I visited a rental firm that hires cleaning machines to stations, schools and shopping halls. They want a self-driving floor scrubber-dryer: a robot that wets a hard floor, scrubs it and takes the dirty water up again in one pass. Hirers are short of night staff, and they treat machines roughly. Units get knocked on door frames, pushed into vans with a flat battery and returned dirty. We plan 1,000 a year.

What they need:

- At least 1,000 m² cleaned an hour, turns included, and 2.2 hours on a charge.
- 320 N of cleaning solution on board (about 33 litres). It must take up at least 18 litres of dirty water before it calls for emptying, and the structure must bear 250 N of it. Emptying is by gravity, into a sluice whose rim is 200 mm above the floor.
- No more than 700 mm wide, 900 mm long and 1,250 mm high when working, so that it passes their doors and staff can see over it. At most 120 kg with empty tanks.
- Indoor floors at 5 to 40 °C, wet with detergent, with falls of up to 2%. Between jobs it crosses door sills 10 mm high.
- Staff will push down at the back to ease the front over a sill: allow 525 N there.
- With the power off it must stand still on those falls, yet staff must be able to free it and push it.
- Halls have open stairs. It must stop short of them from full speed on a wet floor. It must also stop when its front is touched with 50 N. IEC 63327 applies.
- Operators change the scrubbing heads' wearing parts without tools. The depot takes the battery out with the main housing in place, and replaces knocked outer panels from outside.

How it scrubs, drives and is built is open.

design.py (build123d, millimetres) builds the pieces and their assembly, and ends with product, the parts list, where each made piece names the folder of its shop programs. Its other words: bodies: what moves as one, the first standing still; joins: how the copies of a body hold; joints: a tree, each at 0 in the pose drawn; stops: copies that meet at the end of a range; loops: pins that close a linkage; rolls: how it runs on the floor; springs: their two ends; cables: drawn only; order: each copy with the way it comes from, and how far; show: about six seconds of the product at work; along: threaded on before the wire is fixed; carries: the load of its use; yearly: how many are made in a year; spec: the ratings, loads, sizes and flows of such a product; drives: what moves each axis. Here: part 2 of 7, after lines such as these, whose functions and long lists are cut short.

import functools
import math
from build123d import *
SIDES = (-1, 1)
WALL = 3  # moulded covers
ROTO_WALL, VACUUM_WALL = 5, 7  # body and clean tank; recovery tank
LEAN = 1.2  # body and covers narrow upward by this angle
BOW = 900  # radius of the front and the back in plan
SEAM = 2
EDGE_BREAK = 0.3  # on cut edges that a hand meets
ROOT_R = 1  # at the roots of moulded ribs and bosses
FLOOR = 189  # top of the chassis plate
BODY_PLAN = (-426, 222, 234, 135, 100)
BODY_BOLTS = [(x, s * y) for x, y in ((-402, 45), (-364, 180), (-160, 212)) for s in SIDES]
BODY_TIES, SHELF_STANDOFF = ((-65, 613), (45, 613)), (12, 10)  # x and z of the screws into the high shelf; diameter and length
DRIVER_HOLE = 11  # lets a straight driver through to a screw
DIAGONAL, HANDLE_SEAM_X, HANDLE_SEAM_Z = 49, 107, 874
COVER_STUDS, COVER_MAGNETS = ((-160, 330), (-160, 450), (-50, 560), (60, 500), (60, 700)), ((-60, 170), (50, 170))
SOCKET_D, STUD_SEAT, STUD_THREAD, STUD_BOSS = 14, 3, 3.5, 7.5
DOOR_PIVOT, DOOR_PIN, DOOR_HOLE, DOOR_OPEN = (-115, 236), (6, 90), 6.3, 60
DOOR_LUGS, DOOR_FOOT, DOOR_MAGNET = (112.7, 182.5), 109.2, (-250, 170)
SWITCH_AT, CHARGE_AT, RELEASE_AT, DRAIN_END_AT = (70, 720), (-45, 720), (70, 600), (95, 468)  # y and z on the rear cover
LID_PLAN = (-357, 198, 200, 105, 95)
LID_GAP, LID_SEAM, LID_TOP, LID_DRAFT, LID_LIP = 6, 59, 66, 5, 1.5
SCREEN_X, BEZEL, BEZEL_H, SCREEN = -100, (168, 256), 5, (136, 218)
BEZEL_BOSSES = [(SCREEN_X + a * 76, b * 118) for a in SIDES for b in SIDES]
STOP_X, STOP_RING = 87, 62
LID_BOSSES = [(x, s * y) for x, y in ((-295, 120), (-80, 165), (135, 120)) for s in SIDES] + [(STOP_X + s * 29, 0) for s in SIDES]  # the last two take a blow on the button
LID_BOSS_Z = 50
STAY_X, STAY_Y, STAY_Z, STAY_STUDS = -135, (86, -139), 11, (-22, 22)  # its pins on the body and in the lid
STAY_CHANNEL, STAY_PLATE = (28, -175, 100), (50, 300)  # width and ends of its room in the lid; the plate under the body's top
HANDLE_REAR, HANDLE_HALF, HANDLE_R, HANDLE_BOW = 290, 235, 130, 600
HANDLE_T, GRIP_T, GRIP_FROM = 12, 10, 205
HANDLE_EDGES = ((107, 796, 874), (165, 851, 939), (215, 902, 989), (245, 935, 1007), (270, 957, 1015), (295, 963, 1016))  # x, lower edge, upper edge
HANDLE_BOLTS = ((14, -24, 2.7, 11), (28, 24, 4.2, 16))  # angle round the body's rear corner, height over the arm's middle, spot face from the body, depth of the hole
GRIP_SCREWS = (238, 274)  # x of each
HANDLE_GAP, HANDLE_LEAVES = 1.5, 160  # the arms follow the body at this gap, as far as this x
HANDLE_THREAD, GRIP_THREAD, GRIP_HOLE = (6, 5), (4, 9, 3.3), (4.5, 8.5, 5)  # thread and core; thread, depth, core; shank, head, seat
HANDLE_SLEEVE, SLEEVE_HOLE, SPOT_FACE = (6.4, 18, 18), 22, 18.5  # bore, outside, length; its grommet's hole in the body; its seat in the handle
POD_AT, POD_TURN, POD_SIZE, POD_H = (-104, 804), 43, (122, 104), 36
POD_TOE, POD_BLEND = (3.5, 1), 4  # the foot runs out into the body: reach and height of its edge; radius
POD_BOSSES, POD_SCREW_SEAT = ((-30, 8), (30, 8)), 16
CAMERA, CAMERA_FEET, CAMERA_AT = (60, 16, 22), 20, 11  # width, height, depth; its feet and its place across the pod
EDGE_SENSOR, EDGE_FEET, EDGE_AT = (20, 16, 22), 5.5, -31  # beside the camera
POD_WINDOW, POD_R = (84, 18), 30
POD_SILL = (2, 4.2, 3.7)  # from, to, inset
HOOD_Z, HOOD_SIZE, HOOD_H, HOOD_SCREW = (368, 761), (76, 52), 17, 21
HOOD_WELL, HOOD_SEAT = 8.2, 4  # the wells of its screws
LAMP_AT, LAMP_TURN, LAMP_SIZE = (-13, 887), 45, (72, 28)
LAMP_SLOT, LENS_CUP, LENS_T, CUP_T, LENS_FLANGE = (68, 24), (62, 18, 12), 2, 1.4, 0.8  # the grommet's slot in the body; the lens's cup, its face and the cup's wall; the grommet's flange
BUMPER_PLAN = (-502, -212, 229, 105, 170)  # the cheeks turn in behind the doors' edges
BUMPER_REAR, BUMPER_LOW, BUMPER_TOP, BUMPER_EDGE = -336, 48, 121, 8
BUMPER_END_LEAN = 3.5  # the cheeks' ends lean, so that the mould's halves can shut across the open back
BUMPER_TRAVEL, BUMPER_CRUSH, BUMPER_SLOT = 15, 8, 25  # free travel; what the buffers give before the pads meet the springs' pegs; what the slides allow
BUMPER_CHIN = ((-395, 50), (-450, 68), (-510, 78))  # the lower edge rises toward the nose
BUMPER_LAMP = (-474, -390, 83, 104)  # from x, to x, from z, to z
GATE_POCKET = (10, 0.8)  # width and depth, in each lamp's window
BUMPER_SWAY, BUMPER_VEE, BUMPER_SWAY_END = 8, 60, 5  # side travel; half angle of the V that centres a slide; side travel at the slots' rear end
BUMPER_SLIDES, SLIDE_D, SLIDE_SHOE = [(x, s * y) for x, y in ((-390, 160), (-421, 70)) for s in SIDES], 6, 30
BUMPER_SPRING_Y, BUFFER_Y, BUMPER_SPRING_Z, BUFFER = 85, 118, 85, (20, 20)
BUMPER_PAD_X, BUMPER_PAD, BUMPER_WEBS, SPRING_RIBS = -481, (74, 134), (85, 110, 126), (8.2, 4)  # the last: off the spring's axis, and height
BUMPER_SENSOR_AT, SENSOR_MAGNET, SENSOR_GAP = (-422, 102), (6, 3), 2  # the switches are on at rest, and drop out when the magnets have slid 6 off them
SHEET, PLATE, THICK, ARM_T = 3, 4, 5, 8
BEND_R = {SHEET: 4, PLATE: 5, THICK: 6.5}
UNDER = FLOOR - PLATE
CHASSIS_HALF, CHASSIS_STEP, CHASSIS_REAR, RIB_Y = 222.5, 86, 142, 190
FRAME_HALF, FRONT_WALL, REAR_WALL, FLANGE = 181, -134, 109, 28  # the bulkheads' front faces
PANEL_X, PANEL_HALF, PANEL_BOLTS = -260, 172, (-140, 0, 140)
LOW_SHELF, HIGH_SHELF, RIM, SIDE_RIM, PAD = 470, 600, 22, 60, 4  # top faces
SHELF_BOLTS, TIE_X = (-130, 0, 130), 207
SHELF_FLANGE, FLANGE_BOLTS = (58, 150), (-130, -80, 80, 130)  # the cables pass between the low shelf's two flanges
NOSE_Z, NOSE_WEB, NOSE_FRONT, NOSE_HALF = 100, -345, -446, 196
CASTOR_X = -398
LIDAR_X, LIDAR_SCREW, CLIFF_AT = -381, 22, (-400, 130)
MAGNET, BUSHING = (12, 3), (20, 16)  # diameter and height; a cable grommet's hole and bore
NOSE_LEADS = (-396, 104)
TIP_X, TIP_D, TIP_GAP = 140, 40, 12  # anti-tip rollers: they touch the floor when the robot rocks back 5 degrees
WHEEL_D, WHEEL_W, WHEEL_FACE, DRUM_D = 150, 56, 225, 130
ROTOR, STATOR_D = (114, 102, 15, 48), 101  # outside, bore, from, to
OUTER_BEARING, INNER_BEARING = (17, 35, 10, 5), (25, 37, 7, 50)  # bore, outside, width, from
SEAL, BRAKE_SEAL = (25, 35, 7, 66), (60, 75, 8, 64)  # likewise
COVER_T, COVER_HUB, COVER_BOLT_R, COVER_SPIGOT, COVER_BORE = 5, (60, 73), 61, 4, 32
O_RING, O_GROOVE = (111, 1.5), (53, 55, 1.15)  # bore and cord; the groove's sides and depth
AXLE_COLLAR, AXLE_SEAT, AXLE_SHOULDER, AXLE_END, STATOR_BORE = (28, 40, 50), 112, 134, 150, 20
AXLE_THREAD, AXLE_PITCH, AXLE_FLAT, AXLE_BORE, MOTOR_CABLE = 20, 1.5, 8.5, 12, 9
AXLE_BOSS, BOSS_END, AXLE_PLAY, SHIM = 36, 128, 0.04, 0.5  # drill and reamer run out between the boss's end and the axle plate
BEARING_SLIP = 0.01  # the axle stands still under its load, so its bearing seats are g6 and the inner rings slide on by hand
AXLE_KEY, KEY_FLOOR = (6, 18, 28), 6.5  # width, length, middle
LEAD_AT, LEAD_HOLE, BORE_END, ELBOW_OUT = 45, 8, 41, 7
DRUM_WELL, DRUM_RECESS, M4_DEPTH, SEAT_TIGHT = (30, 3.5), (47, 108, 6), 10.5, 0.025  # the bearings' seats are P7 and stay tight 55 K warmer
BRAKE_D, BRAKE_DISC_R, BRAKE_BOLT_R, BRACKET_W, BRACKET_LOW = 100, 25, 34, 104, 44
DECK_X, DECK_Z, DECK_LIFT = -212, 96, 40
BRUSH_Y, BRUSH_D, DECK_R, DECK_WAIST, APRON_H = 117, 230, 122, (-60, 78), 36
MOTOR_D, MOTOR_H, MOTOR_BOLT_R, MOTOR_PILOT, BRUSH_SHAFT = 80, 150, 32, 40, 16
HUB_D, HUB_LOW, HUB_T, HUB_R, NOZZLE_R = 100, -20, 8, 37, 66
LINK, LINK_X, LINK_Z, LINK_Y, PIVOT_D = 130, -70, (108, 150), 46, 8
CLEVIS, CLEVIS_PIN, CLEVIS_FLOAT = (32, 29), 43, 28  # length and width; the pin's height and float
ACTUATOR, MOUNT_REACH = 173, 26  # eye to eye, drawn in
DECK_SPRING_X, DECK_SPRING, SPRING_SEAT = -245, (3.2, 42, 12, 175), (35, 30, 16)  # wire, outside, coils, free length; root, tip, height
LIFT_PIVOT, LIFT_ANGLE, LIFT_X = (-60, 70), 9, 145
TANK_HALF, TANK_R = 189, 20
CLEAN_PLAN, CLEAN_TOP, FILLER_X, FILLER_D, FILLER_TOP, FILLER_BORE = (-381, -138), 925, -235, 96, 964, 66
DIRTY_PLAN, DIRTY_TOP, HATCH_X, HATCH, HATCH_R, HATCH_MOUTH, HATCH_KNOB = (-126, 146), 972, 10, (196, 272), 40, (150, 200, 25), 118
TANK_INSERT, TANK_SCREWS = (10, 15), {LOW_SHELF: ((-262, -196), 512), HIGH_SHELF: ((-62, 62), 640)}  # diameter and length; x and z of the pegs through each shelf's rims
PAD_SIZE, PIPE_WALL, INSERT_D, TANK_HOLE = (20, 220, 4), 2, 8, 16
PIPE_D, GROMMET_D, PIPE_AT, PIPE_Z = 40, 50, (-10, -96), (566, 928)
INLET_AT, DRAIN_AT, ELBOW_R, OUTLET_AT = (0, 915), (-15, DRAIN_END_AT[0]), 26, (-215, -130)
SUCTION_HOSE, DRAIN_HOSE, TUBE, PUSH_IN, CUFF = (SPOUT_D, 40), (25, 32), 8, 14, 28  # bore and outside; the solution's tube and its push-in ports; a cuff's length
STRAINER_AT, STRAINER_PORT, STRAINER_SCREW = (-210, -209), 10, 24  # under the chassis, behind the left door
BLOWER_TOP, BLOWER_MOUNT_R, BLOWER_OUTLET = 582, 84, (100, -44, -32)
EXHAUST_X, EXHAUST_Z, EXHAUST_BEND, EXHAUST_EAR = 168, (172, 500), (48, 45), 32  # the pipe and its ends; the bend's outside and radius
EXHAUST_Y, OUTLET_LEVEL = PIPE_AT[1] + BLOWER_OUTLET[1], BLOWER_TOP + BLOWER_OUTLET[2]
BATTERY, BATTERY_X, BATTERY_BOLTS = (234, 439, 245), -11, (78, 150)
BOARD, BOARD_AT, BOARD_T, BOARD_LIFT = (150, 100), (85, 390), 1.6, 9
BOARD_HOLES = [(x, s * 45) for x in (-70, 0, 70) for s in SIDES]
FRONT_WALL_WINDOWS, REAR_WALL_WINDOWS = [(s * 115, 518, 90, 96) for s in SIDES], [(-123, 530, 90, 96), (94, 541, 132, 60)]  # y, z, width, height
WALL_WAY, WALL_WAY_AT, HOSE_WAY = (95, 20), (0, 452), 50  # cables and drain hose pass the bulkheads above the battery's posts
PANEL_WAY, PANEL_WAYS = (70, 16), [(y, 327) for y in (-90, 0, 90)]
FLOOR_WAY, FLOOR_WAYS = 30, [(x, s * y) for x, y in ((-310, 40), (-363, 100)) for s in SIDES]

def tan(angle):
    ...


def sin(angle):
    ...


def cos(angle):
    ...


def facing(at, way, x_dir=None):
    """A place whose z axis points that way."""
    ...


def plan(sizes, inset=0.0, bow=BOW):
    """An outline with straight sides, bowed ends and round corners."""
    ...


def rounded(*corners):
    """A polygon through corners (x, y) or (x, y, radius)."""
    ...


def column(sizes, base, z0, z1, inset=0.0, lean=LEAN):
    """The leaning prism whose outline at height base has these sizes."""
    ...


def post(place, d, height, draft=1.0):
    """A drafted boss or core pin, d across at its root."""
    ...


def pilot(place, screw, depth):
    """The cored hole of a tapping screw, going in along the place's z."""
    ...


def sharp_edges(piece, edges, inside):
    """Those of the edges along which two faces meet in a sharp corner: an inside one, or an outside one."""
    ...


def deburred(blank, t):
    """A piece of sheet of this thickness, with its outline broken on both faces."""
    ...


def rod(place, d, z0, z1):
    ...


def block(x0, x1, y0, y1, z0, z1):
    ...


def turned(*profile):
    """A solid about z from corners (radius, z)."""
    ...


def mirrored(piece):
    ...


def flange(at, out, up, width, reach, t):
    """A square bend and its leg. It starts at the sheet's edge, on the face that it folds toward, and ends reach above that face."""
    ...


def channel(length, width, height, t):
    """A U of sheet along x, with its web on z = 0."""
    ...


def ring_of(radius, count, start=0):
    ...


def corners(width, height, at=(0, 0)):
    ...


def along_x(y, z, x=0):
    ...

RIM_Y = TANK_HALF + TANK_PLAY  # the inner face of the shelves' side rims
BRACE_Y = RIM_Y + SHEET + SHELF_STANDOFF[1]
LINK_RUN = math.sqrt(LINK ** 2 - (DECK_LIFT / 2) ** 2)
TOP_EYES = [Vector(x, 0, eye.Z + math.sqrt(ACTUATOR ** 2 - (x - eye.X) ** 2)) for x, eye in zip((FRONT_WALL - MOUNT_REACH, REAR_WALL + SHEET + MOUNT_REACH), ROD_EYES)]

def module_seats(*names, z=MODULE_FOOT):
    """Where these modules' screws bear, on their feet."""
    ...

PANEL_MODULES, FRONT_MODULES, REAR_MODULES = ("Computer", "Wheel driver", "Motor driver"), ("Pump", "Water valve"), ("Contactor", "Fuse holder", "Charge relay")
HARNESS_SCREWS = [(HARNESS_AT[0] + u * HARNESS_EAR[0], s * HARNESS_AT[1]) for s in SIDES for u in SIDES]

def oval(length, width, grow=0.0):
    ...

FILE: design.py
@functools.cache
def cap_skin(inset=0.0):
    with BuildPart() as skin:
        extrude(Pos(0, 0, LID_SEAM) * plan(LID_PLAN, inset - LID_LIP), LID_TOP - LID_SEAM - inset, taper=2)
        fillet(skin.edges().group_by(Axis.Z)[-1], 5 - inset)
    return skin.part


@functools.cache
def make_lid_top():
    under = LID_TOP - WALL
    with BuildPart() as top:
        add(cap_skin())
        add(cap_skin(WALL), mode=Mode.SUBTRACT)
        for at in LID_BOSSES:
            add(post(facing((*at, under + 0.5), (0, 0, -1)), 8.4, under + 0.5 - LID_BOSS_Z))
            add(pilot(Pos(*at, LID_BOSS_Z), 4.2, under - LID_BOSS_Z), mode=Mode.SUBTRACT)
        with BuildSketch(Plane.XY.offset(under - 1)):
            with Locations((SCREEN_X, 0)):
                RectangleRounded(SCREEN[0] + 6, SCREEN[1] + 6, 4)
            with Locations((STOP_X, 0)):
                Circle(22.3 / 2)
            with Locations(*BEZEL_BOSSES):
                Circle(3.3)
        extrude(amount=WALL + 2, mode=Mode.SUBTRACT)
    return top.part


@functools.cache
def bezel_skin(inset=0.0):
    with BuildPart() as skin:
        with BuildSketch():
            RectangleRounded(BEZEL[0] - 2 * inset, BEZEL[1] - 2 * inset, 12 - inset)
        extrude(amount=BEZEL_H - inset, taper=15)
        fillet(skin.edges().group_by(Axis.Z)[-1], 3 - inset)
    return skin.part


@functools.cache
def make_screen_bezel():
    with BuildPart() as bezel:
        add(bezel_skin())
        add(bezel_skin(2), mode=Mode.SUBTRACT)
        with BuildSketch():
            RectangleRounded(*SCREEN, 3)
        extrude(amount=BEZEL_H, mode=Mode.SUBTRACT)
        for x, y in BEZEL_BOSSES:
            add(post(facing((x - SCREEN_X, y, BEZEL_H - 1.5), (0, 0, -1)), 6.2, BEZEL_H - 1.5 + WALL - 0.2))
            add(pilot(Pos(x - SCREEN_X, y, -WALL), 2.9, WALL + BEZEL_H - 1.5), mode=Mode.SUBTRACT)
    return bezel.part


@functools.cache
def make_stay_plate():
    """It spreads the stay's pull across the body's top."""
    with BuildPart() as plate:
        with BuildSketch():
            RectangleRounded(*STAY_PLATE, 10)
            with Locations(*[(0, STAY_Y[0] + v) for v in STAY_STUDS]):
                Circle(2.75, mode=Mode.SUBTRACT)
        extrude(amount=PLATE)
    return plate.part


# ---------------------------------------------------------------- handle

def handle_edges(x):
    """Height of the handle's lower and upper edge at x, on a smooth curve through the rows."""
    rows = HANDLE_EDGES
    k = max(0, min(len(rows) - 2, sum(r[0] <= x for r in rows) - 1))
    step = rows[k + 1][0] - rows[k][0]
    t, edges = (x - rows[k][0]) / step, []
    for i in (1, 2):
        p, q = ((rows[min(j + 1, len(rows) - 1)][i] - rows[max(j - 1, 0)][i]) / (rows[min(j + 1, len(rows) - 1)][0] - rows[max(j - 1, 0)][0]) for j in (k, k + 1))
        edges.append((1 + 2 * t) * (1 - t) ** 2 * rows[k][i] + t * (1 - t) ** 2 * step * p + t * t * (3 - 2 * t) * rows[k + 1][i] + t * t * (t - 1) * step * q)
    return edges


def handle_mid(x):
    return sum(handle_edges(x)) / 2


def handle_station(share):
    """A point of the handle's outer line in plan, from the left seam (0) round to the right one (1), and the way inward."""
    turn = math.asin((HANDLE_HALF - HANDLE_R) / (HANDLE_BOW - HANDLE_R))
    corner = Vector(HANDLE_REAR - HANDLE_BOW + (HANDLE_BOW - HANDLE_R) * math.cos(turn), HANDLE_HALF - HANDLE_R)
    straight, bend, bow = corner.X - HANDLE_SEAM_X - SEAM / 2, HANDLE_R * (math.pi / 2 - turn), HANDLE_BOW * turn
    run = abs(2 * share - 1) * (straight + bend + bow)
    angle = run / HANDLE_BOW if run < bow else min(turn + (run - bow) / HANDLE_R, math.pi / 2)
    out = Vector(math.cos(angle), math.sin(angle))
    at = Vector(HANDLE_REAR - HANDLE_BOW, 0) + out * HANDLE_BOW if run < bow else corner + out * HANDLE_R - Vector(max(run - bow - bend, 0), 0)
    side = math.copysign(1, share - 0.5)
    return Vector(at.X, side * at.Y), Vector(-out.X, -side * out.Y)


def body_corner(side, z):
    """The centre of the body's rear corner."""
    _, rear, half, _, r = BODY_PLAN
    return Vector(rear - BOW + math.sqrt((BOW - r) ** 2 - (half - r) ** 2), math.copysign(half - r, side), z)


def body_gap(point):
    """How far a point lies outside the body's rear corner."""
    out = point - body_corner(point.Y, point.Z)
    return math.hypot(max(out.X, 0), out.Y) - BODY_PLAN[4] + (point.Z - FLOOR) * tan(LEAN)


def handle_thickness(at, inward):
    """The arms follow the body as far as their bolts, and then thin out to the bar."""
    t = HANDLE_T
    for _ in range(8):
        inner = at + inward * t
        t += body_gap(Vector(inner.X, inner.Y, handle_mid(inner.X))) - HANDLE_GAP - 0.1
        t = min(t, 30)
    blend = min(max((at.X - HANDLE_LEAVES) / 50, 0), 1)
    return t + (HANDLE_T - t) * blend * blend * (3 - 2 * blend)


def handle_section(at, inward, start, thick, trim=0.0):
    """A full oval that is widest on the handle's middle line and leans in from there, for draft."""
    halves = []
    for way in SIDES:
        points = []
        for u, v in ((1, 0), (0.92, 0.35), (0.84, 0.68), (0.7, 0.9), (0.4, 0.98), (0, 1), (-0.4, 0.98), (-0.7, 0.9), (-0.84, 0.68), (-0.92, 0.35), (-1, 0)):
            p = at + inward * (start + thick * (1 + u) / 2)
            low, high = handle_edges(p.X)
            points.append(Vector(p.X, p.Y, (low + high) / 2 + way * v * ((high - low) / 2 - trim)))
        halves.append(Edge.make_spline(points, parameters=[0, 1.6, 3.2, 4.4, 5.2, 5.8, 6.4, 7.2, 8.4, 10, 11.6]))
    return Wire(halves)


@functools.cache
def handle_casting():
    stations = [handle_station(k / 60) for k in range(-5, 66)]
    with BuildPart() as casting:
        add(Solid.make_loft([handle_section(at, inward, 0, handle_thickness(at, inward)) for at, inward in stations]))
        for way in SIDES:  # the ends have draft
            split(bisect_by=Plane(origin=(HANDLE_SEAM_X + SEAM / 2, 0, handle_mid(HANDLE_SEAM_X + SEAM / 2) + 0.5), z_dir=(cos(1), 0, way * sin(1))))
    return casting.part


def handle_parting():
    """All that lies under the handle's middle line, where its moulds part."""
    line = [(x, handle_mid(x) + 0.5) for x in range(HANDLE_SEAM_X - 3, HANDLE_REAR + 4, 4)]
    with BuildPart() as below:
        with BuildSketch(Plane.XZ):
            with BuildLine():
                Spline(*line)
                Polyline(line[-1], (400, line[-1][1]), (400, 700), (0, 700), (0, line[0][1]), line[0])
            make_face()
        extrude(amount=300, both=True)
    return below.part


def station_at(x, side):
    low, high = 0.0, 0.5
    for _ in range(30):
        low, high = ((low + high) / 2, high) if handle_station((low + high) / 2)[0].X < x else (low, (low + high) / 2)
    at, inward = handle_station(low)
    flip = math.copysign(1, at.Y) * side
    return Vector(at.X, flip * at.Y, 0), Vector(inward.X, flip * inward.Y, 0), low


@functools.cache
def handle_seats():
    """Where the handle's bolts leave the body, with z outward."""
    seats = []
    for turn, height, _, _ in HANDLE_BOLTS:
        for side in SIDES:
            out, z = Vector(sin(turn), side * cos(turn)), HANDLE_SEAM_Z
            for _ in range(3):
                at = body_corner(side, z) + out * (BODY_PLAN[4] - (z - FLOOR) * tan(LEAN))
                z = handle_mid(at.X) + height
            seats.append(facing(at, out))
    return seats


def handle_spots():
    """The spot faces on which the sleeves stand, with z into the handle, and the depth of each one's hole."""
    rows = [row for row in HANDLE_BOLTS for _ in SIDES]
    return [(seat * Pos(0, 0, face), depth) for seat, (_, _, face, depth) in zip(handle_seats(), rows)]


@functools.cache
def grip_seats():
    """Where the grip's screws enter the handle, with z inward."""
    seats = []
    for x in GRIP_SCREWS:
        for side in SIDES:
            at, inward, _ = station_at(x, side)
            point = at + inward * HANDLE_T
            seats.append(facing((point.X, point.Y, handle_mid(point.X)), inward))
    return seats


def blind_hole(place, d, depth, core):
    """A tapped hole that goes in against the place's z, with its drill's run-out and point."""
    tip = depth + core * 0.3
    return place * turned((0, 2), (d / 2, 2), (d / 2, -depth + 1.5), (core / 2, -depth + 1.5), (core / 2, -depth), (0, -tip))


@functools.cache
def make_handle():
    with BuildPart() as handle:
        add(handle_casting())
        for spot, depth in handle_spots():
            add([rod(spot, SPOT_FACE, -5, 0), rod(spot, HANDLE_THREAD[0], 0, depth - 1.5), rod(spot, HANDLE_THREAD[1], 0, depth)], mode=Mode.SUBTRACT)
        add([blind_hole(seat, *GRIP_THREAD) for seat in grip_seats()], mode=Mode.SUBTRACT)
    return handle.part


@functools.cache
def make_handle_sleeve():
    """It carries a bolt's clamp through the body's wall, which floats on it in a grommet."""
    bore, outer, length = HANDLE_SLEEVE
    return turned((bore / 2, -length), (outer / 2 - 0.3, -length), (outer / 2, 0.3 - length), (outer / 2, 0), (bore / 2, 0))


BRACE_TURNS = (0, *[row[0] for row in HANDLE_BOLTS])


def brace_faces():
    """The inner faces of the right brace, from the front: on the ties, and under each of the handle's bolts. On each, x runs forward and y is the height."""
    spots = [Vector(0, BRACE_Y)] + [(spot * Pos(0, 0, -HANDLE_SLEEVE[2] - PLATE)).position for spot, _ in handle_spots()[1::2]]
    return [Plane(origin=(at.X, at.Y, 0), x_dir=(-cos(turn), sin(turn), 0), z_dir=(sin(turn), cos(turn), 0)) for at, turn in zip(spots, BRACE_TURNS)]


@functools.cache
def make_right_brace():
    """It takes the handle's load down to the high shelf, inside the body."""
    faces, turns, r = brace_faces(), BRACE_TURNS, BEND_R[PLATE]
    (x0, z0), (x1, _), bolts = *BODY_TIES, [seat.position.Z for seat in handle_seats()[1::2]]
    spans, bends = ((bolts[0] - 100, bolts[0] + 40), (bolts[0] - 35, bolts[1] + 14)), []  # each bend's lower and upper end
    for a, b, turn in zip(faces, faces[1:], (turns[1], turns[2] - turns[1])):
        meet = a.origin + a.x_dir * ((b.origin - a.origin).dot(b.z_dir) / a.x_dir.dot(b.z_dir))
        bends.append((a.to_local_coords(meet).X + r * tan(turn / 2), b.to_local_coords(meet).X - r * tan(turn / 2), turn))
    (end0, start1, _), (end1, start2, _) = bends
    outlines = ([(14 - x0, z0 - 14, 12), (-14 - x1, z0 - 14, 12), (end0, spans[0][0]), (end0, spans[0][1]), (14 - x0, z0 + 10, 20)],
                [(start1, spans[0][0]), (end1, spans[1][0]), (end1, spans[1][1]), (start1, spans[0][1])],
                [(start2, spans[1][0]), (-16, bolts[1] - 20, 20), (-16, spans[1][1], 10), (start2, spans[1][1])])
    holes = ([(-x0, z0), (-x1, z0)], [(0, bolts[0])], [(0, bolts[1])])
    with BuildPart() as brace:
        for face, outline, spots in zip(faces, outlines, holes):
            with BuildSketch(face):
                add(rounded(*outline))
                with Locations(*spots):
                    Circle(3.3, mode=Mode.SUBTRACT)
            extrude(amount=PLATE)
        for face, (end, _, turn), (low, high) in zip(faces, bends, spans):
            with BuildSketch(Plane(origin=face.from_local_coords((end, low)), x_dir=face.z_dir, z_dir=-face.x_dir)):
                Rectangle(PLATE, high - low, align=Align.MIN)
            revolve(axis=Axis(face.from_local_coords((end, 0, -r)), (0, 0, -1)), revolution_arc=turn)
    return brace.part


@functools.cache
def make_left_brace():
    return mirrored(make_right_brace())


@functools.cache
def grip_moulding():
    start = station_at(GRIP_FROM, -1)[2]
    stations = [handle_station(start + (1 - 2 * start) * k / 40) for k in range(-4, 45)]
    with BuildPart() as grip:
        add(Solid.make_loft([handle_section(at, inward, HANDLE_T - 0.6, GRIP_T, 1.5) for at, inward in stations]))
        for side in SIDES:
            at, inward, _ = station_at(GRIP_FROM, side)
            split(bisect_by=Plane(origin=at, z_dir=(abs(inward.Y), side * inward.X, 0)))
    return grip.part


@functools.cache
def make_handle_grip():
    shank, head, seat_at = GRIP_HOLE
    with BuildPart() as grip:
        add(grip_moulding())
        add([turned((0, -3), (shank / 2, -3), (shank / 2, seat_at), (head / 2, seat_at + 0.3 * (head - shank)), (head / 2, 16), (0, 16)).moved(seat) for seat in grip_seats()], mode=Mode.SUBTRACT)
    return grip.part


# ---------------------------------------------------------------- camera pods and lamps

@functools.cache
def pod_skin(inset=0.0):
    """A wedge that rises toward its window, which looks along -y."""
    (width, length), slope = POD_SIZE, 17
    top = Plane(origin=(0, -length / 2 + 10, POD_H - inset / cos(slope)), z_dir=(0, sin(slope), cos(slope)))
    with BuildPart() as skin:
        with BuildSketch():
            RectangleRounded(width - 2.2 * inset, length - 2.2 * inset, POD_R - 1.1 * inset)
        extrude(amount=POD_H + 6, taper=20)
        split(bisect_by=top, keep=Keep.BOTTOM)
        fillet(skin.faces().sort_by(Axis.Z)[-1].edges(), 5.5 - inset)
    return skin.part


POD_CAMERA = facing((0, -POD_SIZE[1] / 2 + 8, 13), (0, -1, 0), (1, 0, 0))
CAMERA_HOLES = [(s * CAMERA_FEET, POD_CAMERA.position.Y + CAMERA[2] / 2) for s in SIDES]
EDGE_HOLES = [(0, POD_CAMERA.position.Y + EDGE_SENSOR[2] / 2 + s * EDGE_FEET) for s in SIDES]


def pod_window(reach=12):
    grow = (reach - 12) * tan(1)
    with BuildPart() as window:
        with BuildSketch(Plane(POD_CAMERA).offset(reach)):
            RectangleRounded(POD_WINDOW[0] + 2 * grow, POD_WINDOW[1] + 2 * grow, 4.5 + grow)
        extrude(amount=-reach - 11, taper=1)
    return window.part


@functools.cache
def blended_pod():
    reach, edge = POD_TOE
    with BuildPart() as pod:
        with BuildSketch():
            RectangleRounded(POD_SIZE[0] + 2 * reach, POD_SIZE[1] + 2 * reach, POD_R + reach)
        extrude(amount=edge, taper=3)  # nearly upright, so that the gate on it trims flush
        add(pod_skin())
        fillet(pod.faces().filter_by(Plane.XY).sort_by(Axis.Z)[1].inner_wires()[0].edges(), POD_BLEND)
    return pod.part


@functools.cache
def make_side_pod():
    """It snaps on from outside, by two ball studs."""
    with BuildPart() as pod:
        add(blended_pod())
        add(pod_skin(2.5), mode=Mode.SUBTRACT)
        with BuildSketch(Plane.XY.offset(POD_SILL[0])):  # an upright land, so that the window's sill has no feather edge
            RectangleRounded(POD_SIZE[0] - 2 * POD_SILL[2], POD_SIZE[1] - 2 * POD_SILL[2], POD_R - POD_SILL[2])
        extrude(amount=POD_SILL[1] - POD_SILL[0], taper=1, mode=Mode.SUBTRACT)
        for at in POD_BOSSES:
            add(post(facing((*at, 19.2), (0, 0, -1)), STUD_BOSS, 19.2 - STUD_SEAT))
            add(pilot(Pos(*at, STUD_SEAT), STUD_THREAD, 17.5 - STUD_SEAT), mode=Mode.SUBTRACT)
        add(pod_window(), mode=Mode.SUBTRACT)
    return pod.part


@functools.cache
def hood_skin(inset=0.0):
    with BuildPart() as skin:
        with BuildSketch(Plane.XY.offset(-5)):
            RectangleRounded(HOOD_SIZE[0] + 4 - 2.2 * inset, HOOD_SIZE[1] + 4 - 2.2 * inset, 26 - 1.1 * inset)
        extrude(amount=HOOD_H + 5 - inset, taper=22)
        fillet(skin.edges().group_by(Axis.Z)[-1], 9 - inset)
    return skin.part


def hood_seat():
    """The body's bowed front, as the hood sees it."""
    return rod(facing((0, 0, -BOW), (0, 1, 0)), 2 * BOW, -100, 100)


def hood_wells():
    return [post(facing((s * HOOD_SCREW, 0, HOOD_H + 1), (0, 0, -1)), HOOD_WELL + 0.5, HOOD_H + 1 - HOOD_SEAT) for s in SIDES]


@functools.cache
def make_front_hood():
    """It is screwed on from outside."""
    with BuildPart() as hood:
        add(hood_skin())
        add(hood_skin(2.5), mode=Mode.SUBTRACT)
        for side in SIDES:
            add(post(facing((side * HOOD_SCREW, 0, HOOD_H - 2), (0, 0, -1)), HOOD_WELL + 4.4, HOOD_H))
            add(post(Pos(side * HOOD_SCREW, 0, -1), 4.7, HOOD_SEAT + 1), mode=Mode.SUBTRACT)
        add(hood_wells(), mode=Mode.SUBTRACT)
        add(rod(Location(), 18.1, HOOD_H - 4, HOOD_H + 1), mode=Mode.SUBTRACT)
        add(hood_seat(), mode=Mode.SUBTRACT)
    return hood.part


@functools.cache
def make_side_lens():
    """A cup with the lamp on its mouth. It is pressed into its grommet from outside, and levered out by its rim."""
    length, width, depth = LENS_CUP
    with BuildPart() as lens:
        extrude(Pos(0, 0, LENS_FLANGE) * oval(*LAMP_SIZE), LENS_T, dir=(0, 0, 1), taper=2)
        fillet(lens.edges().group_by(Axis.Z)[-1], 1.2)
        extrude(Pos(0, 0, LENS_FLANGE) * oval(length, width), depth + LENS_FLANGE, dir=(0, 0, -1), taper=0.6)
        extrude(Pos(0, 0, -depth) * oval(length, width, -2 * CUP_T), depth + LENS_FLANGE, dir=(0, 0, 1), taper=0.6, mode=Mode.SUBTRACT)
        floor, rim = lens.faces().filter_by(Plane.XY).group_by(Axis.Z)[1].sort_by(lambda f: len(f.inner_wires()))
        fillet(floor.edges() + rim.inner_wires()[0].edges(), CUP_T / 2)  # both sides of the cup's root
    return lens.part


@functools.cache
def make_lamp_grommet():
    """Drawn at its free size."""
    with BuildPart() as grommet:
        for sizes, grow, z0, z1, mode in ((LAMP_SIZE, 0, 0, LENS_FLANGE, Mode.ADD), (LAMP_SLOT, 0.2, -ROTO_WALL - 0.3, 0, Mode.ADD), (LAMP_SLOT, 1.6, -ROTO_WALL - 2, -ROTO_WALL - 0.3, Mode.ADD),
                                          (LENS_CUP[:2], -0.9, -ROTO_WALL - 2, LENS_FLANGE, Mode.SUBTRACT)):
            extrude(Pos(0, 0, z0) * oval(*sizes, grow), z1 - z0, dir=(0, 0, 1), mode=mode)
        fillet(grommet.faces().sort_by(Axis.Z)[-1].inner_wires()[0].edges(), CUP_T / 2)
    return grommet.part


# ---------------------------------------------------------------- bumper

@functools.cache
def bumper_skin(inset=0.0):
    with BuildPart() as skin:
        add(column(BUMPER_PLAN, BUMPER_LOW, BUMPER_LOW, BUMPER_TOP - inset, inset, 1))
        if inset < BUMPER_EDGE:
            fillet(skin.edges().group_by(Axis.Z)[-1], BUMPER_EDGE - inset)
    return skin.part


def bumper_window(side, grow=0.0):
    """The lamp's window, which a slide draws along y."""
    x0, x1, z0, z1 = BUMPER_LAMP
    with BuildPart() as window:
        with BuildSketch(Plane.XZ.offset(-side * 260)):
            with Locations(((x0 + x1) / 2, (z0 + z1) / 2)):
                RectangleRounded(x1 - x0 + 2 * grow, z1 - z0 + 1 + 2 * grow, 4 + grow)
        extrude(amount=side * 125, taper=0.6)
    return window.part


def bumper_opening(side):
    """The window, with a pocket in its rear edge for the vestige of the lens's gate; the lens's bond fills it."""
    (_, rear, z0, z1), (width, depth) = BUMPER_LAMP, GATE_POCKET
    middle, half = (z0 + z1) / 2, width / 2
    with BuildPart() as opening:
        add(bumper_window(side))
        with BuildSketch(Plane.XZ.offset(-side * 260)):
            add(rounded((rear - depth, middle - half - 2 * depth), (rear + depth, middle - half), (rear + depth, middle + half), (rear - depth, middle + half + 2 * depth)))
        extrude(amount=side * 45, taper=0.6)
    return opening.part


def bumper_rib(x, y, length, width):
    with BuildPart() as rib:
        with BuildSketch(Plane.XY.offset(BUMPER_TOP - WALL + 0.2)):
            with Locations((x, y)):
                Rectangle(length, width)
        extrude(amount=-(BUMPER_TOP - WALL - BUMPER_SPRING_Z + 8), taper=0.5)
        add(bumper_skin(WALL / 2), mode=Mode.INTERSECT)
    return rib.part


def bumper_chin():
    """Corners of the lower edge in x and z, from the rear to the nose."""
    return [(BUMPER_REAR, BUMPER_LOW + 0.5), (*BUMPER_CHIN[0], 100), (*BUMPER_CHIN[1], 150), BUMPER_CHIN[2]]


def bumper_side():
    """The side view that the shell is cut to."""
    chin, top = bumper_chin(), BUMPER_TOP + 10
    return rounded(*chin, (chin[-1][0], top), (BUMPER_REAR - (top - chin[0][1]) * tan(BUMPER_END_LEAN), top))


@functools.cache
def make_bumper():
    under = BUMPER_TOP - WALL
    with BuildPart() as bumper:
        add(bumper_skin())
        add(bumper_skin(WALL), mode=Mode.SUBTRACT)
        extrude(Plane.XZ * bumper_side(), amount=300, both=True, mode=Mode.INTERSECT)
        notch = NOSE_WEB - BUMPER_TRAVEL - BUMPER_CRUSH - 9
        half = NOSE_HALF + BUMPER_SWAY + 1
        extrude(rounded((notch, -half, 3), (0, -half), (0, half), (notch, half, 3)), 200, mode=Mode.SUBTRACT)
        for at in BUMPER_SLIDES:  # a ring that slides on the nose plate, round the screw's boss
            add(post(facing((*at, under + 0.5), (0, 0, -1)), SLIDE_SHOE, under + 0.5 - NOSE_Z - PLATE, 0.6))
            add(post(Pos(*at, NOSE_Z + PLATE), SLIDE_SHOE - 3.6, under - NOSE_Z - PLATE, 0.6), mode=Mode.SUBTRACT)
            add(post(facing((*at, under + 0.5), (0, 0, -1)), 12, under + 0.5 - NOSE_Z - PLATE))
            add(post(Pos(*at, NOSE_Z + PLATE), 6, under - NOSE_Z - PLATE, 0.5), mode=Mode.SUBTRACT)
        for side in SIDES:
            add(bumper_rib(BUMPER_PAD_X - 1.17, side * sum(BUMPER_PAD) / 2, 2.8, BUMPER_PAD[1] - BUMPER_PAD[0]))  # a pad for spring and buffer
            add([bumper_rib(BUMPER_PAD_X - 12, side * y, 22, 2.2) for y in BUMPER_WEBS])
            add([bumper_rib(BUMPER_PAD_X + SPRING_RIBS[1] / 2 - 0.5, side * BUMPER_SPRING_Y + s * SPRING_RIBS[0], SPRING_RIBS[1] + 1, 2.2) for s in SIDES])  # they keep the spring's end
        fillet(sharp_edges(bumper.part, bumper.edges().filter_by_position(Axis.Z, 0, under + 0.1), inside=True), ROOT_R)
        add([bumper_opening(side) for side in SIDES], mode=Mode.SUBTRACT)
    return bumper.part


@functools.cache
def make_left_bumper_lens():
    with BuildPart() as lens:
        add(bumper_skin())
        add(bumper_skin(WALL), mode=Mode.SUBTRACT)
        add(bumper_window(-1, -0.1), mode=Mode.INTERSECT)
    return lens.part


@functools.cache
def make_right_bumper_lens():
    return mirrored(make_left_bumper_lens())


# ---------------------------------------------------------------- frame

def nozzles():
    return [(NOZZLE_R * cos(45), s * (BRUSH_Y + NOZZLE_R * sin(45))) for s in SIDES]


def strainer_screws():
    return [(STRAINER_AT[0] + s * STRAINER_SCREW, STRAINER_AT[1]) for s in SIDES]

@functools.cache
def make_chassis_plate():
    with BuildPart() as plate:
        with BuildSketch(Plane.XY.offset(UNDER)) as outline:
            add(plan(BODY_PLAN, BODY_PLAN[2] - CHASSIS_HALF))
            add(rounded((-500, -260), (CHASSIS_STEP, -260), (CHASSIS_STEP, -200, 5), (CHASSIS_REAR, -200, 12), (CHASSIS_REAR, -24, 4), (REAR_WALL + 11, -24, 6),
                        (REAR_WALL + 11, 24, 6), (CHASSIS_REAR, 24, 4), (CHASSIS_REAR, 200, 12), (CHASSIS_STEP, 200, 5), (CHASSIS_STEP, 260), (-500, 260)), mode=Mode.INTERSECT)
            with Locations((DOOR_PIVOT[0], 0)):
                SlotCenterToCenter(2 * DOOR_PIVOT[1], 14, rotation=90)
            with Locations((EXHAUST_X - EXHAUST_EAR / 2, EXHAUST_Y)):
                SlotCenterToCenter(EXHAUST_EAR, 2 * EXHAUST_EAR)
            with Locations(STRAINER_AT):
                SlotCenterToCenter(2 * STRAINER_PORT, PUSH_IN + 1, mode=Mode.SUBTRACT)
            for d, places in ((MOTOR_D + 12, [(DECK_X, s * BRUSH_Y) for s in SIDES]), (BUSHING[0], [(DECK_X + x, y) for x, y in nozzles()]),
                              (6.6, [*BODY_BOLTS, *corners(2 * BATTERY_BOLTS[0], 2 * BATTERY_BOLTS[1], (BATTERY_X, 0)), (DECK_SPRING_X, 0)]), (DOOR_HOLE, [(DOOR_PIVOT[0], s * DOOR_PIVOT[1]) for s in SIDES]),
                              (5.5, [(PANEL_X - 18, y) for y in PANEL_BOLTS]), (4.5, [(LIDAR_X, s * LIDAR_SCREW) for s in SIDES] + strainer_screws()), (14, [(LIDAR_X + 14, 0)]),
                              (4, HARNESS_SCREWS), (FLOOR_WAY, FLOOR_WAYS), (GROMMET_D, [(EXHAUST_X, EXHAUST_Y)])):
                with Locations(*places):
                    Circle(d / 2, mode=Mode.SUBTRACT)
            with Locations((TOP_EYES[0].X - 21, 0)):
                SlotCenterToCenter(42, 36, mode=Mode.SUBTRACT)
        extrude(amount=PLATE)
        add([flange((x, s * CHASSIS_HALF, UNDER), (0, s, 0), (0, 0, -1), 40, 26, PLATE) for s in SIDES for x, _ in (DOOR_MAGNET, *COVER_MAGNETS)])
    return plate.part


@functools.cache
def make_long_rib():
    """It carries the castor's load back to the wheels."""
    front = NOSE_WEB + PLATE
    with BuildPart() as rib:
        with BuildSketch(Plane.XZ):
            add(rounded((front, UNDER), (CHASSIS_STEP, UNDER), (CHASSIS_STEP, UNDER - 25, 8), (-90, UNDER - 25, 40), (-150, UNDER - 35, 40), (front, UNDER - 35)))
            with Locations((LINK_X - LINK_RUN, LINK_Z[1] + DECK_LIFT / 2)):
                Circle(DRIVER_HOLE / 2, mode=Mode.SUBTRACT)
        extrude(amount=THICK / 2, both=True)
    return rib.part


@functools.cache
def make_cross_rib():
    """It keeps the wheel brackets upright."""
    half = RIB_Y - THICK / 2
    with BuildPart() as rib:
        with BuildSketch(Plane.YZ.offset(BRACKET_W / 2)):
            add(rounded((-half, UNDER), (half, UNDER), (half, UNDER - 25), (120, UNDER - 40, 40), (-120, UNDER - 40, 40), (-half, UNDER - 25)))
        extrude(amount=THICK)
    return rib.part


@functools.cache
def make_door_post():
    """Its foot takes the lower end of the door's pivot, which is the origin."""
    root = CHASSIS_HALF + BEND_R[PLATE] - DOOR_PIVOT[1]
    with BuildPart() as door_post:
        with BuildSketch(Plane.XY.offset(-PLATE)):
            add(rounded((-12, root), (12, root), (7, 8, 6), (-7, 8, 6)))
            Circle(DOOR_HOLE / 2, mode=Mode.SUBTRACT)
        extrude(amount=PLATE)
        add(flange((0, root, 0), (0, -1, 0), (0, 0, 1), 24, UNDER - DOOR_FOOT, PLATE))
    return door_post.part


def bulkhead(x, way, side_top, windows):
    """A cross wall with its front face at x, side flanges turned that way, and a top flange for the high shelf."""
    r = BEND_R[SHEET]
    top, side_low = HIGH_SHELF - 2 * SHEET - r, FLOOR
    with BuildPart() as wall:
        with BuildSketch(Plane.YZ.offset(x)):
            add(rounded((-FRAME_HALF, FLOOR), (FRAME_HALF, FLOOR), (FRAME_HALF, top), (-FRAME_HALF, top)))
            for y, z, width, height in windows:
                with Locations((y, z)):
                    RectangleRounded(width, height, 15, mode=Mode.SUBTRACT)
            with Locations(WALL_WAY_AT):
                SlotOverall(*WALL_WAY, mode=Mode.SUBTRACT)
        extrude(amount=SHEET)
        add([flange((x + SHEET * (way > 0), s * FRAME_HALF, (side_low + side_top) / 2), (0, s, 0), (way, 0, 0), side_top - side_low, FLANGE - SHEET, SHEET) for s in SIDES])
        add(flange((x + SHEET, 0, top), (0, 0, 1), (1, 0, 0), 2 * FRAME_HALF - 20, FLANGE - SHEET, SHEET))
        add([rod(Pos(x + 19, y), 5.5, top, HIGH_SHELF) for y in SHELF_BOLTS], mode=Mode.SUBTRACT)
    return wall.part


@functools.cache
def make_front_bulkhead():
    with BuildPart() as wall:
        add(bulkhead(FRONT_WALL, -1, LOW_SHELF - 35, FRONT_WALL_WINDOWS))
        add([rod(seat, 4, -5, 1) for seat in module_seats(*FRONT_MODULES, z=0)], mode=Mode.SUBTRACT)  # tapped: nothing stands into the battery's bay
        add([rod(along_x(y, LOW_SHELF - 20, FRONT_WALL), 5.5, -1, 5) for y in FLANGE_BOLTS], mode=Mode.SUBTRACT)
    return wall.part


@functools.cache
def make_rear_bulkhead():
    with BuildPart() as wall:
        add(bulkhead(REAR_WALL, 1, HIGH_SHELF - 25, REAR_WALL_WINDOWS))
        add([rod(seat, 4, -5, 1) for seat in module_seats(*REAR_MODULES, z=0)], mode=Mode.SUBTRACT)
        add(rod(along_x(*DRAIN_END_AT, REAR_WALL), HOSE_WAY, -1, 5), mode=Mode.SUBTRACT)
    return wall.part


def slide_window():
    """It lets the bumper give to the rear, to either side and about the upright. The springs draw the slide into its V, which centres the bumper."""
    r, flank = SLIDE_D / 2 + 0.2, BUMPER_SWAY / tan(BUMPER_VEE)
    half = [(flank, BUMPER_SWAY), (BUMPER_TRAVEL, BUMPER_SWAY), (BUMPER_SLOT, BUMPER_SWAY_END)]
    with BuildSketch() as window:
        with Locations((r - SLIDE_D / 2, 0)):
            add(rounded((0, 0), *half, *[(x, -y) for x, y in reversed(half)]))
        offset(amount=r)
    return window.sketch.face()


@functools.cache
def nose_plate_blank():
    r = BEND_R[PLATE]
    front, rear = NOSE_FRONT + PLATE + r, NOSE_WEB - r
    with BuildPart() as nose:
        with BuildSketch(Plane.XY.offset(NOSE_Z)):
            add(rounded((rear, -NOSE_HALF), (rear, NOSE_HALF), (-395, NOSE_HALF, 20), (front + 6, 140), (front, 140), (front, -140), (front + 6, -140), (-395, -NOSE_HALF, 20)))
            with Locations(*corners(SWIVEL_CASTOR_PLATE_HX, SWIVEL_CASTOR_PLATE_HY, (CASTOR_X, 0))):
                Circle(4.5, mode=Mode.SUBTRACT)
            with Locations(*[(CLIFF_AT[0], s * CLIFF_AT[1]) for s in SIDES]):
                Circle(6, mode=Mode.SUBTRACT)
            with Locations(*[(NOSE_LEADS[0], s * NOSE_LEADS[1]) for s in SIDES]):
                Circle(BUSHING[0] / 2, mode=Mode.SUBTRACT)
            with Locations(*[(BUMPER_SENSOR_AT[0], s * BUMPER_SENSOR_AT[1]) for s in SIDES]):
                Circle(4, mode=Mode.SUBTRACT)
            with Locations(*[(x, y) for x, y in BODY_BOLTS if x < NOSE_WEB]):
                Circle(DRIVER_HOLE / 2, mode=Mode.SUBTRACT)
            with Locations(*BUMPER_SLIDES):
                add(slide_window(), mode=Mode.SUBTRACT)
        extrude(amount=PLATE)
        add(flange((rear, 0, NOSE_Z + PLATE), (1, 0, 0), (0, 0, 1), 2 * NOSE_HALF, UNDER - NOSE_Z - PLATE, PLATE))
        add(flange((front, 0, NOSE_Z), (-1, 0, 0), (0, 0, -1), 280, 25, PLATE))
        add([rod(along_x(s * y, BUMPER_SPRING_Z, NOSE_FRONT), 6, -1, 5) for s in SIDES for y in (BUMPER_SPRING_Y, BUFFER_Y)], mode=Mode.SUBTRACT)
    return nose.part


@functools.cache
def make_nose_plate():
    return deburred(nose_plate_blank(), PLATE)


@functools.cache
def make_wheel_bracket():
    """In the wheel's frame, where x is up."""
    top, low = UNDER - WHEEL_D / 2, -BRACKET_LOW
    with BuildPart() as bracket:
        add(Pos((top + low) / 2, 0, AXLE_SEAT) * channel(top - low, BRACKET_W, 45, THICK))
        with BuildSketch(Plane.XZ):
            add(rounded((low - 1, AXLE_SHOULDER), (-low, AXLE_SHOULDER), (top - 15, AXLE_SEAT + 46), (low - 1, AXLE_SEAT + 46)))
        extrude(amount=BRACKET_W, both=True, mode=Mode.SUBTRACT)
        with BuildSketch(Plane.XY.offset(AXLE_SEAT)):
            Circle(AXLE_BOSS / 2 + 0.1)
            with Locations(*ring_of(BRAKE_BOLT_R, 3)):
                Circle(2.75)
        extrude(amount=THICK, mode=Mode.SUBTRACT)
    return bracket.part


@functools.cache
def make_axle_boss():
    bore = INNER_BEARING[0] / 2
    return turned((bore, AXLE_SEAT + 0.5), (bore + 0.5, AXLE_SEAT), (AXLE_BOSS / 2, AXLE_SEAT), (AXLE_BOSS / 2, BOSS_END), (bore, BOSS_END))


@functools.cache
def make_axle_plate():
    """It closes the wheel bracket, holds the axle by its flat, and reaches back to the anti-tip roller. The origin is on the axle."""
    half, drop = BRACKET_W / 2, TIP_GAP + TIP_D / 2 - WHEEL_D / 2
    with BuildPart() as plate:
        with BuildSketch(Plane.XZ):
            add(rounded((-half, -BRACKET_LOW), (half, -BRACKET_LOW, 40), (TIP_X + 14, drop - 15, 12), (TIP_X + 14, drop + 10, 12), (half, -4, 20), (half, BRACKET_LOW), (-half, BRACKET_LOW)))
            with BuildSketch(mode=Mode.PRIVATE) as keyed:
                Circle(AXLE_THREAD / 2 + 0.2)
                with Locations((0, AXLE_FLAT + 0.2)):
                    Rectangle(20, 5, align=(Align.CENTER, Align.MIN), mode=Mode.SUBTRACT)
            add(keyed.sketch, mode=Mode.SUBTRACT)
            with Locations(*ring_of(BRAKE_BOLT_R, 3, 90)):  # the brake's screws pass through
                Circle(5.5, mode=Mode.SUBTRACT)
            with Locations((TIP_X, drop)):
                Circle(4, mode=Mode.SUBTRACT)
        extrude(amount=THICK / 2, both=True)
    return plate.part


@functools.cache
def make_keel_plate():
    x, z = LIFT_PIVOT
    with BuildPart() as keel:
        with BuildSketch(Plane.XZ):
            add(rounded((LINK_X - 32, UNDER), (x + 45, UNDER), (x + 45, UNDER - 12), (x + 14, 110, 20), (x + 14, z - 13, 12), (LINK_X - 8, z - 13, 12), (LINK_X - 16, 100, 20), (LINK_X - 32, UNDER - 12)))
            with Locations(LIFT_PIVOT, *[(LINK_X, h) for h in LINK_Z]):
                Circle(3, mode=Mode.SUBTRACT)
        extrude(amount=THICK / 2, both=True)
    return keel.part


@functools.cache
def make_actuator_mount():
    """A small U that takes an actuator's eye."""
    (length, width), height = CLEVIS, MOUNT_REACH + 12
    with BuildPart() as mount:
        add(channel(length, width, height, SHEET))
        with BuildSketch(Plane.XZ):
            add(rounded((-length / 2, -1), (length / 2, -1), (length / 2, height, 8), (-length / 2, height, 8)))
            with Locations((0, MOUNT_REACH)):
                Circle(PIVOT_D / 2 + 0.15, mode=Mode.SUBTRACT)
        extrude(amount=width, both=True, mode=Mode.INTERSECT)
    return mount.part


@functools.cache
def make_clevis_cheek():
    """Two of them take the actuator's eye. Their slot lets the deck follow the floor and the bristles' wear."""
    half, top = CLEVIS[0] / 2, CLEVIS_PIN + 10
    with BuildPart() as cheek:
        with BuildSketch(Plane.XZ):
            add(rounded((-half, 0), (half, 0), (half, top, 8), (-half, top, 8)))
            with Locations((0, CLEVIS_PIN - CLEVIS_FLOAT / 2)):
                SlotCenterToCenter(CLEVIS_FLOAT, PIVOT_D + 0.2, rotation=90, mode=Mode.SUBTRACT)
        extrude(amount=SHEET / 2, both=True)
    return cheek.part


@functools.cache
def make_electronics_panel():
    r = BEND_R[SHEET]
    low, high = FLOOR + SHEET + r, LOW_SHELF - 2 * SHEET - r
    with BuildPart() as panel:
        with BuildSketch(Plane.YZ.offset(PANEL_X)):
            with Locations((0, (low + high) / 2)):
                Rectangle(2 * PANEL_HALF, high - low)
            with Locations(*[(BOARD_AT[0] + x, BOARD_AT[1] + y) for x, y in BOARD_HOLES]):
                Circle(2.1, mode=Mode.SUBTRACT)
            with Locations(*PANEL_WAYS):
                SlotOverall(*PANEL_WAY, mode=Mode.SUBTRACT)
        extrude(amount=SHEET)
        add([flange((PANEL_X, 0, z), (0, 0, way), (-1, 0, 0), 2 * PANEL_HALF, FLANGE, SHEET) for z, way in zip((low, high), SIDES)])
        add([rod(seat, 5.4, -5, 1) for seat in module_seats(*PANEL_MODULES, z=0)], mode=Mode.SUBTRACT)
        add([rod(Pos(PANEL_X - 18, y), 6.4, FLOOR, LOW_SHELF) for y in PANEL_BOLTS], mode=Mode.SUBTRACT)
    return panel.part


def tank_seats(shelf):
    """The inserts in the sides of the tank on this shelf, with z outward. Their pegs slide in the rims' grommets, so no screw pulls at the wall."""
    row, z = TANK_SCREWS[shelf]
    return [facing((x, s * TANK_HALF, z), (0, s, 0)) for s in SIDES for x in row]


@functools.cache
def make_low_shelf():
    r = BEND_R[SHEET]
    front, rear, half = CLEAN_PLAN[0] - 1 + r, FRONT_WALL - SHEET - r, RIM_Y - r
    with BuildPart() as shelf:
        with BuildSketch(Plane.XY.offset(LOW_SHELF - SHEET)):
            add(rounded((rear, -half), (rear, half), (-310, half, 20), (front, 110, 20), (front, -110, 20), (-310, -half, 20)))
            for d, places in ((44, [OUTLET_AT]), (5.5, [(PANEL_X - 18, y) for y in PANEL_BOLTS]), (70, [(-212, 0)])):
                with Locations(*places):
                    Circle(d / 2, mode=Mode.SUBTRACT)
        extrude(amount=SHEET)
        add([flange((-225, s * half, LOW_SHELF), (0, s, 0), (0, 0, 1), 110, SIDE_RIM, SHEET) for s in SIDES])
        add([rod(at, TANK_HOLE, 0, 10) for at in tank_seats(LOW_SHELF)] + [rod(LEVELS[0], 26, 0, 10)], mode=Mode.SUBTRACT)
        add(flange((front, 0, LOW_SHELF), (-1, 0, 0), (0, 0, 1), 120, RIM, SHEET))
        add([flange((rear, s * sum(SHELF_FLANGE) / 2, LOW_SHELF - SHEET), (1, 0, 0), (0, 0, -1), SHELF_FLANGE[1] - SHELF_FLANGE[0], FLANGE - SHEET, SHEET) for s in SIDES])
        add([rod(along_x(y, LOW_SHELF - 20, FRONT_WALL), 5.5, -5, 1) for y in FLANGE_BOLTS], mode=Mode.SUBTRACT)
    return shelf.part


def blower_mounts():
    return [(PIPE_AT[0] + x, PIPE_AT[1] + y) for x, y in ring_of(BLOWER_MOUNT_R, 3, 60)]


@functools.cache
def make_high_shelf():
    r = BEND_R[SHEET]
    rear, half = DIRTY_PLAN[1] + 1 - r, RIM_Y - r
    with BuildPart() as shelf:
        with BuildSketch(Plane.XY.offset(HIGH_SHELF - SHEET)):
            add(rounded((FRONT_WALL, -half, 8), (rear, -half, 30), (rear, half, 30), (FRONT_WALL, half, 8)))
            for d, places in ((GROMMET_D + 16, [PIPE_AT, DRAIN_AT]), (4.5, blower_mounts()), (5.5, [(x + 19, y) for x in (FRONT_WALL, REAR_WALL) for y in SHELF_BOLTS])):
                with Locations(*places):
                    Circle(d / 2, mode=Mode.SUBTRACT)
        extrude(amount=SHEET)
        add([flange((0, s * half, HIGH_SHELF), (0, s, 0), (0, 0, 1), 160, SIDE_RIM, SHEET) for s in SIDES])
        add([rod(at, TANK_HOLE, 0, 10) for at in tank_seats(HIGH_SHELF)], mode=Mode.SUBTRACT)
        add(flange((rear, 0, HIGH_SHELF), (1, 0, 0), (0, 0, 1), 200, RIM, SHEET))
    return shelf.part


@functools.cache
def make_tank_pad():
    with BuildPart() as pad:
        with BuildSketch():
            RectangleRounded(*PAD_SIZE)
        extrude(amount=PAD)
    return pad.part


# ---------------------------------------------------------------- hub motors, inside

@functools.cache
def make_tyre():
    return turned((DRUM_D / 2, 1), (DRUM_D / 2 - 1, 0), (WHEEL_D / 2, 0, 8), (WHEEL_D / 2, WHEEL_W, 8), (DRUM_D / 2, WHEEL_W))


def drum_bore():
    """Corners (radius, z) of the drum's inside, from the mouth over the magnets' seat to the bearing's."""
    seat, start, (rotor, _, shoulder, _) = OUTER_BEARING[1] - SEAT_TIGHT, OUTER_BEARING[3], ROTOR
    return [(rotor / 2 + 0.5, WHEEL_W), (rotor / 2, WHEEL_W - 0.5), (rotor / 2, shoulder), (seat / 2 + 0.5, shoulder), (seat / 2, shoulder - 0.5), (seat / 2, start), (DRUM_WELL[0] / 2, start)]


@functools.cache
def make_wheel_drum():
    with BuildPart() as drum:
        add(turned((0, 0), (DRUM_D / 2 - 1, 0), (DRUM_D / 2, 1), (DRUM_D / 2, WHEEL_W), *drum_bore(), (DRUM_WELL[0] / 2, DRUM_WELL[1]), (0, DRUM_WELL[1])))
        add(ring_piece(*DRUM_RECESS, ROTOR[2]), mode=Mode.SUBTRACT)  # room for the coils' ends
        add([blind_hole(Pos(*at, WHEEL_W), 4, M4_DEPTH, 3.3) for at in ring_of(COVER_BOLT_R, 6)], mode=Mode.SUBTRACT)
    return drum.part


def cover_faces():
    """Corners (radius, z) of the motor's cover, each row from an end face inward: spigot side, hub side, bearing seat, seal seat."""
    (_, seat, width, start), (_, seal, _, seal_z), (hub, end) = INNER_BEARING, SEAL, COVER_HUB
    seat, spigot, back, lip, face = seat - SEAT_TIGHT, ROTOR[0] / 2 - 0.03, WHEEL_W + COVER_T, COVER_BORE / 2, WHEEL_W - COVER_SPIGOT
    return ([(25, start), (25, face), (spigot - 0.3, face), (spigot, face + 0.3), (spigot, WHEEL_W), (DRUM_D / 2, WHEEL_W)],
            [(hub / 2 - 0.5, end), (hub / 2, end - 1), (hub / 2, back), (DRUM_D / 2 - EDGE_BREAK, back), (DRUM_D / 2, back - EDGE_BREAK)],
            [(seat / 2 + 0.5, start), (seat / 2, start + 0.5), (seat / 2, start + width), (lip, start + width)],
            [(seal / 2 + 0.5, end), (seal / 2, end - 0.5), (seal / 2, seal_z), (lip, seal_z)])


@functools.cache
def make_wheel_cover():
    (spigot_side, hub_side, bearing_seat, seal_seat), back, end = cover_faces(), WHEEL_W + COVER_T, COVER_HUB[1]
    with BuildPart() as cover:
        add(turned(*spigot_side, *hub_side[::-1], *seal_seat, *bearing_seat[::-1]))
        add(ring_piece(2 * (spigot_side[3][0] - O_GROOVE[2]), DRUM_D, *O_GROOVE[:2]), mode=Mode.SUBTRACT)
        add([rod(Pos(*at), 4.5, WHEEL_W, back) for at in ring_of(COVER_BOLT_R, 6)], mode=Mode.SUBTRACT)
        add([blind_hole(Pos(*at, end), 4, M4_DEPTH, 3.3) for at in ring_of(BRAKE_DISC_R, 3)], mode=Mode.SUBTRACT)
    return cover.part


def axle_profile():
    """Corners (radius, z) from the outer end to the threaded one."""
    (small, _, width, start), big, (collar, z0, z1) = OUTER_BEARING, INNER_BEARING[0] / 2, AXLE_COLLAR
    step, slip, clear = start + width + SHIM, big - AXLE_PLAY / 2, COVER_HUB[1] + 5
    outer_seat, inner_seat = (small - BEARING_SLIP) / 2, big - BEARING_SLIP / 2
    return [(outer_seat - 0.5, start), (outer_seat, start + 0.5), (outer_seat, step), (STATOR_BORE / 2 - 0.5, step), (STATOR_BORE / 2, step + 0.5), (STATOR_BORE / 2, z0),
            (collar / 2, z0), (collar / 2, z1), (inner_seat, z1), (inner_seat, clear), (slip, clear + 1),
            (slip, AXLE_SHOULDER - 0.5), (slip - 0.5, AXLE_SHOULDER), (AXLE_THREAD / 2, AXLE_SHOULDER), (AXLE_THREAD / 2, AXLE_END - 1), (AXLE_THREAD / 2 - 1, AXLE_END)]


@functools.cache
def make_wheel_axle():
    width, length, middle = AXLE_KEY
    with BuildPart() as axle:
        add(turned((0, OUTER_BEARING[3]), *axle_profile(), (AXLE_BORE / 2, AXLE_END), (AXLE_BORE / 2, BORE_END), (0, BORE_END - AXLE_BORE / 2 * tan(20))))
        with BuildSketch(Plane.YZ.offset(KEY_FLOOR)):
            with Locations((0, middle)):
                SlotOverall(length, width, rotation=90)
        extrude(amount=6, mode=Mode.SUBTRACT)
        add(block(AXLE_FLAT, 12, -10, 10, AXLE_SHOULDER, AXLE_END + 1), mode=Mode.SUBTRACT)
        add(rod(along_x(0, LEAD_AT), LEAD_HOLE, -15, 15), mode=Mode.SUBTRACT)
    return axle.part
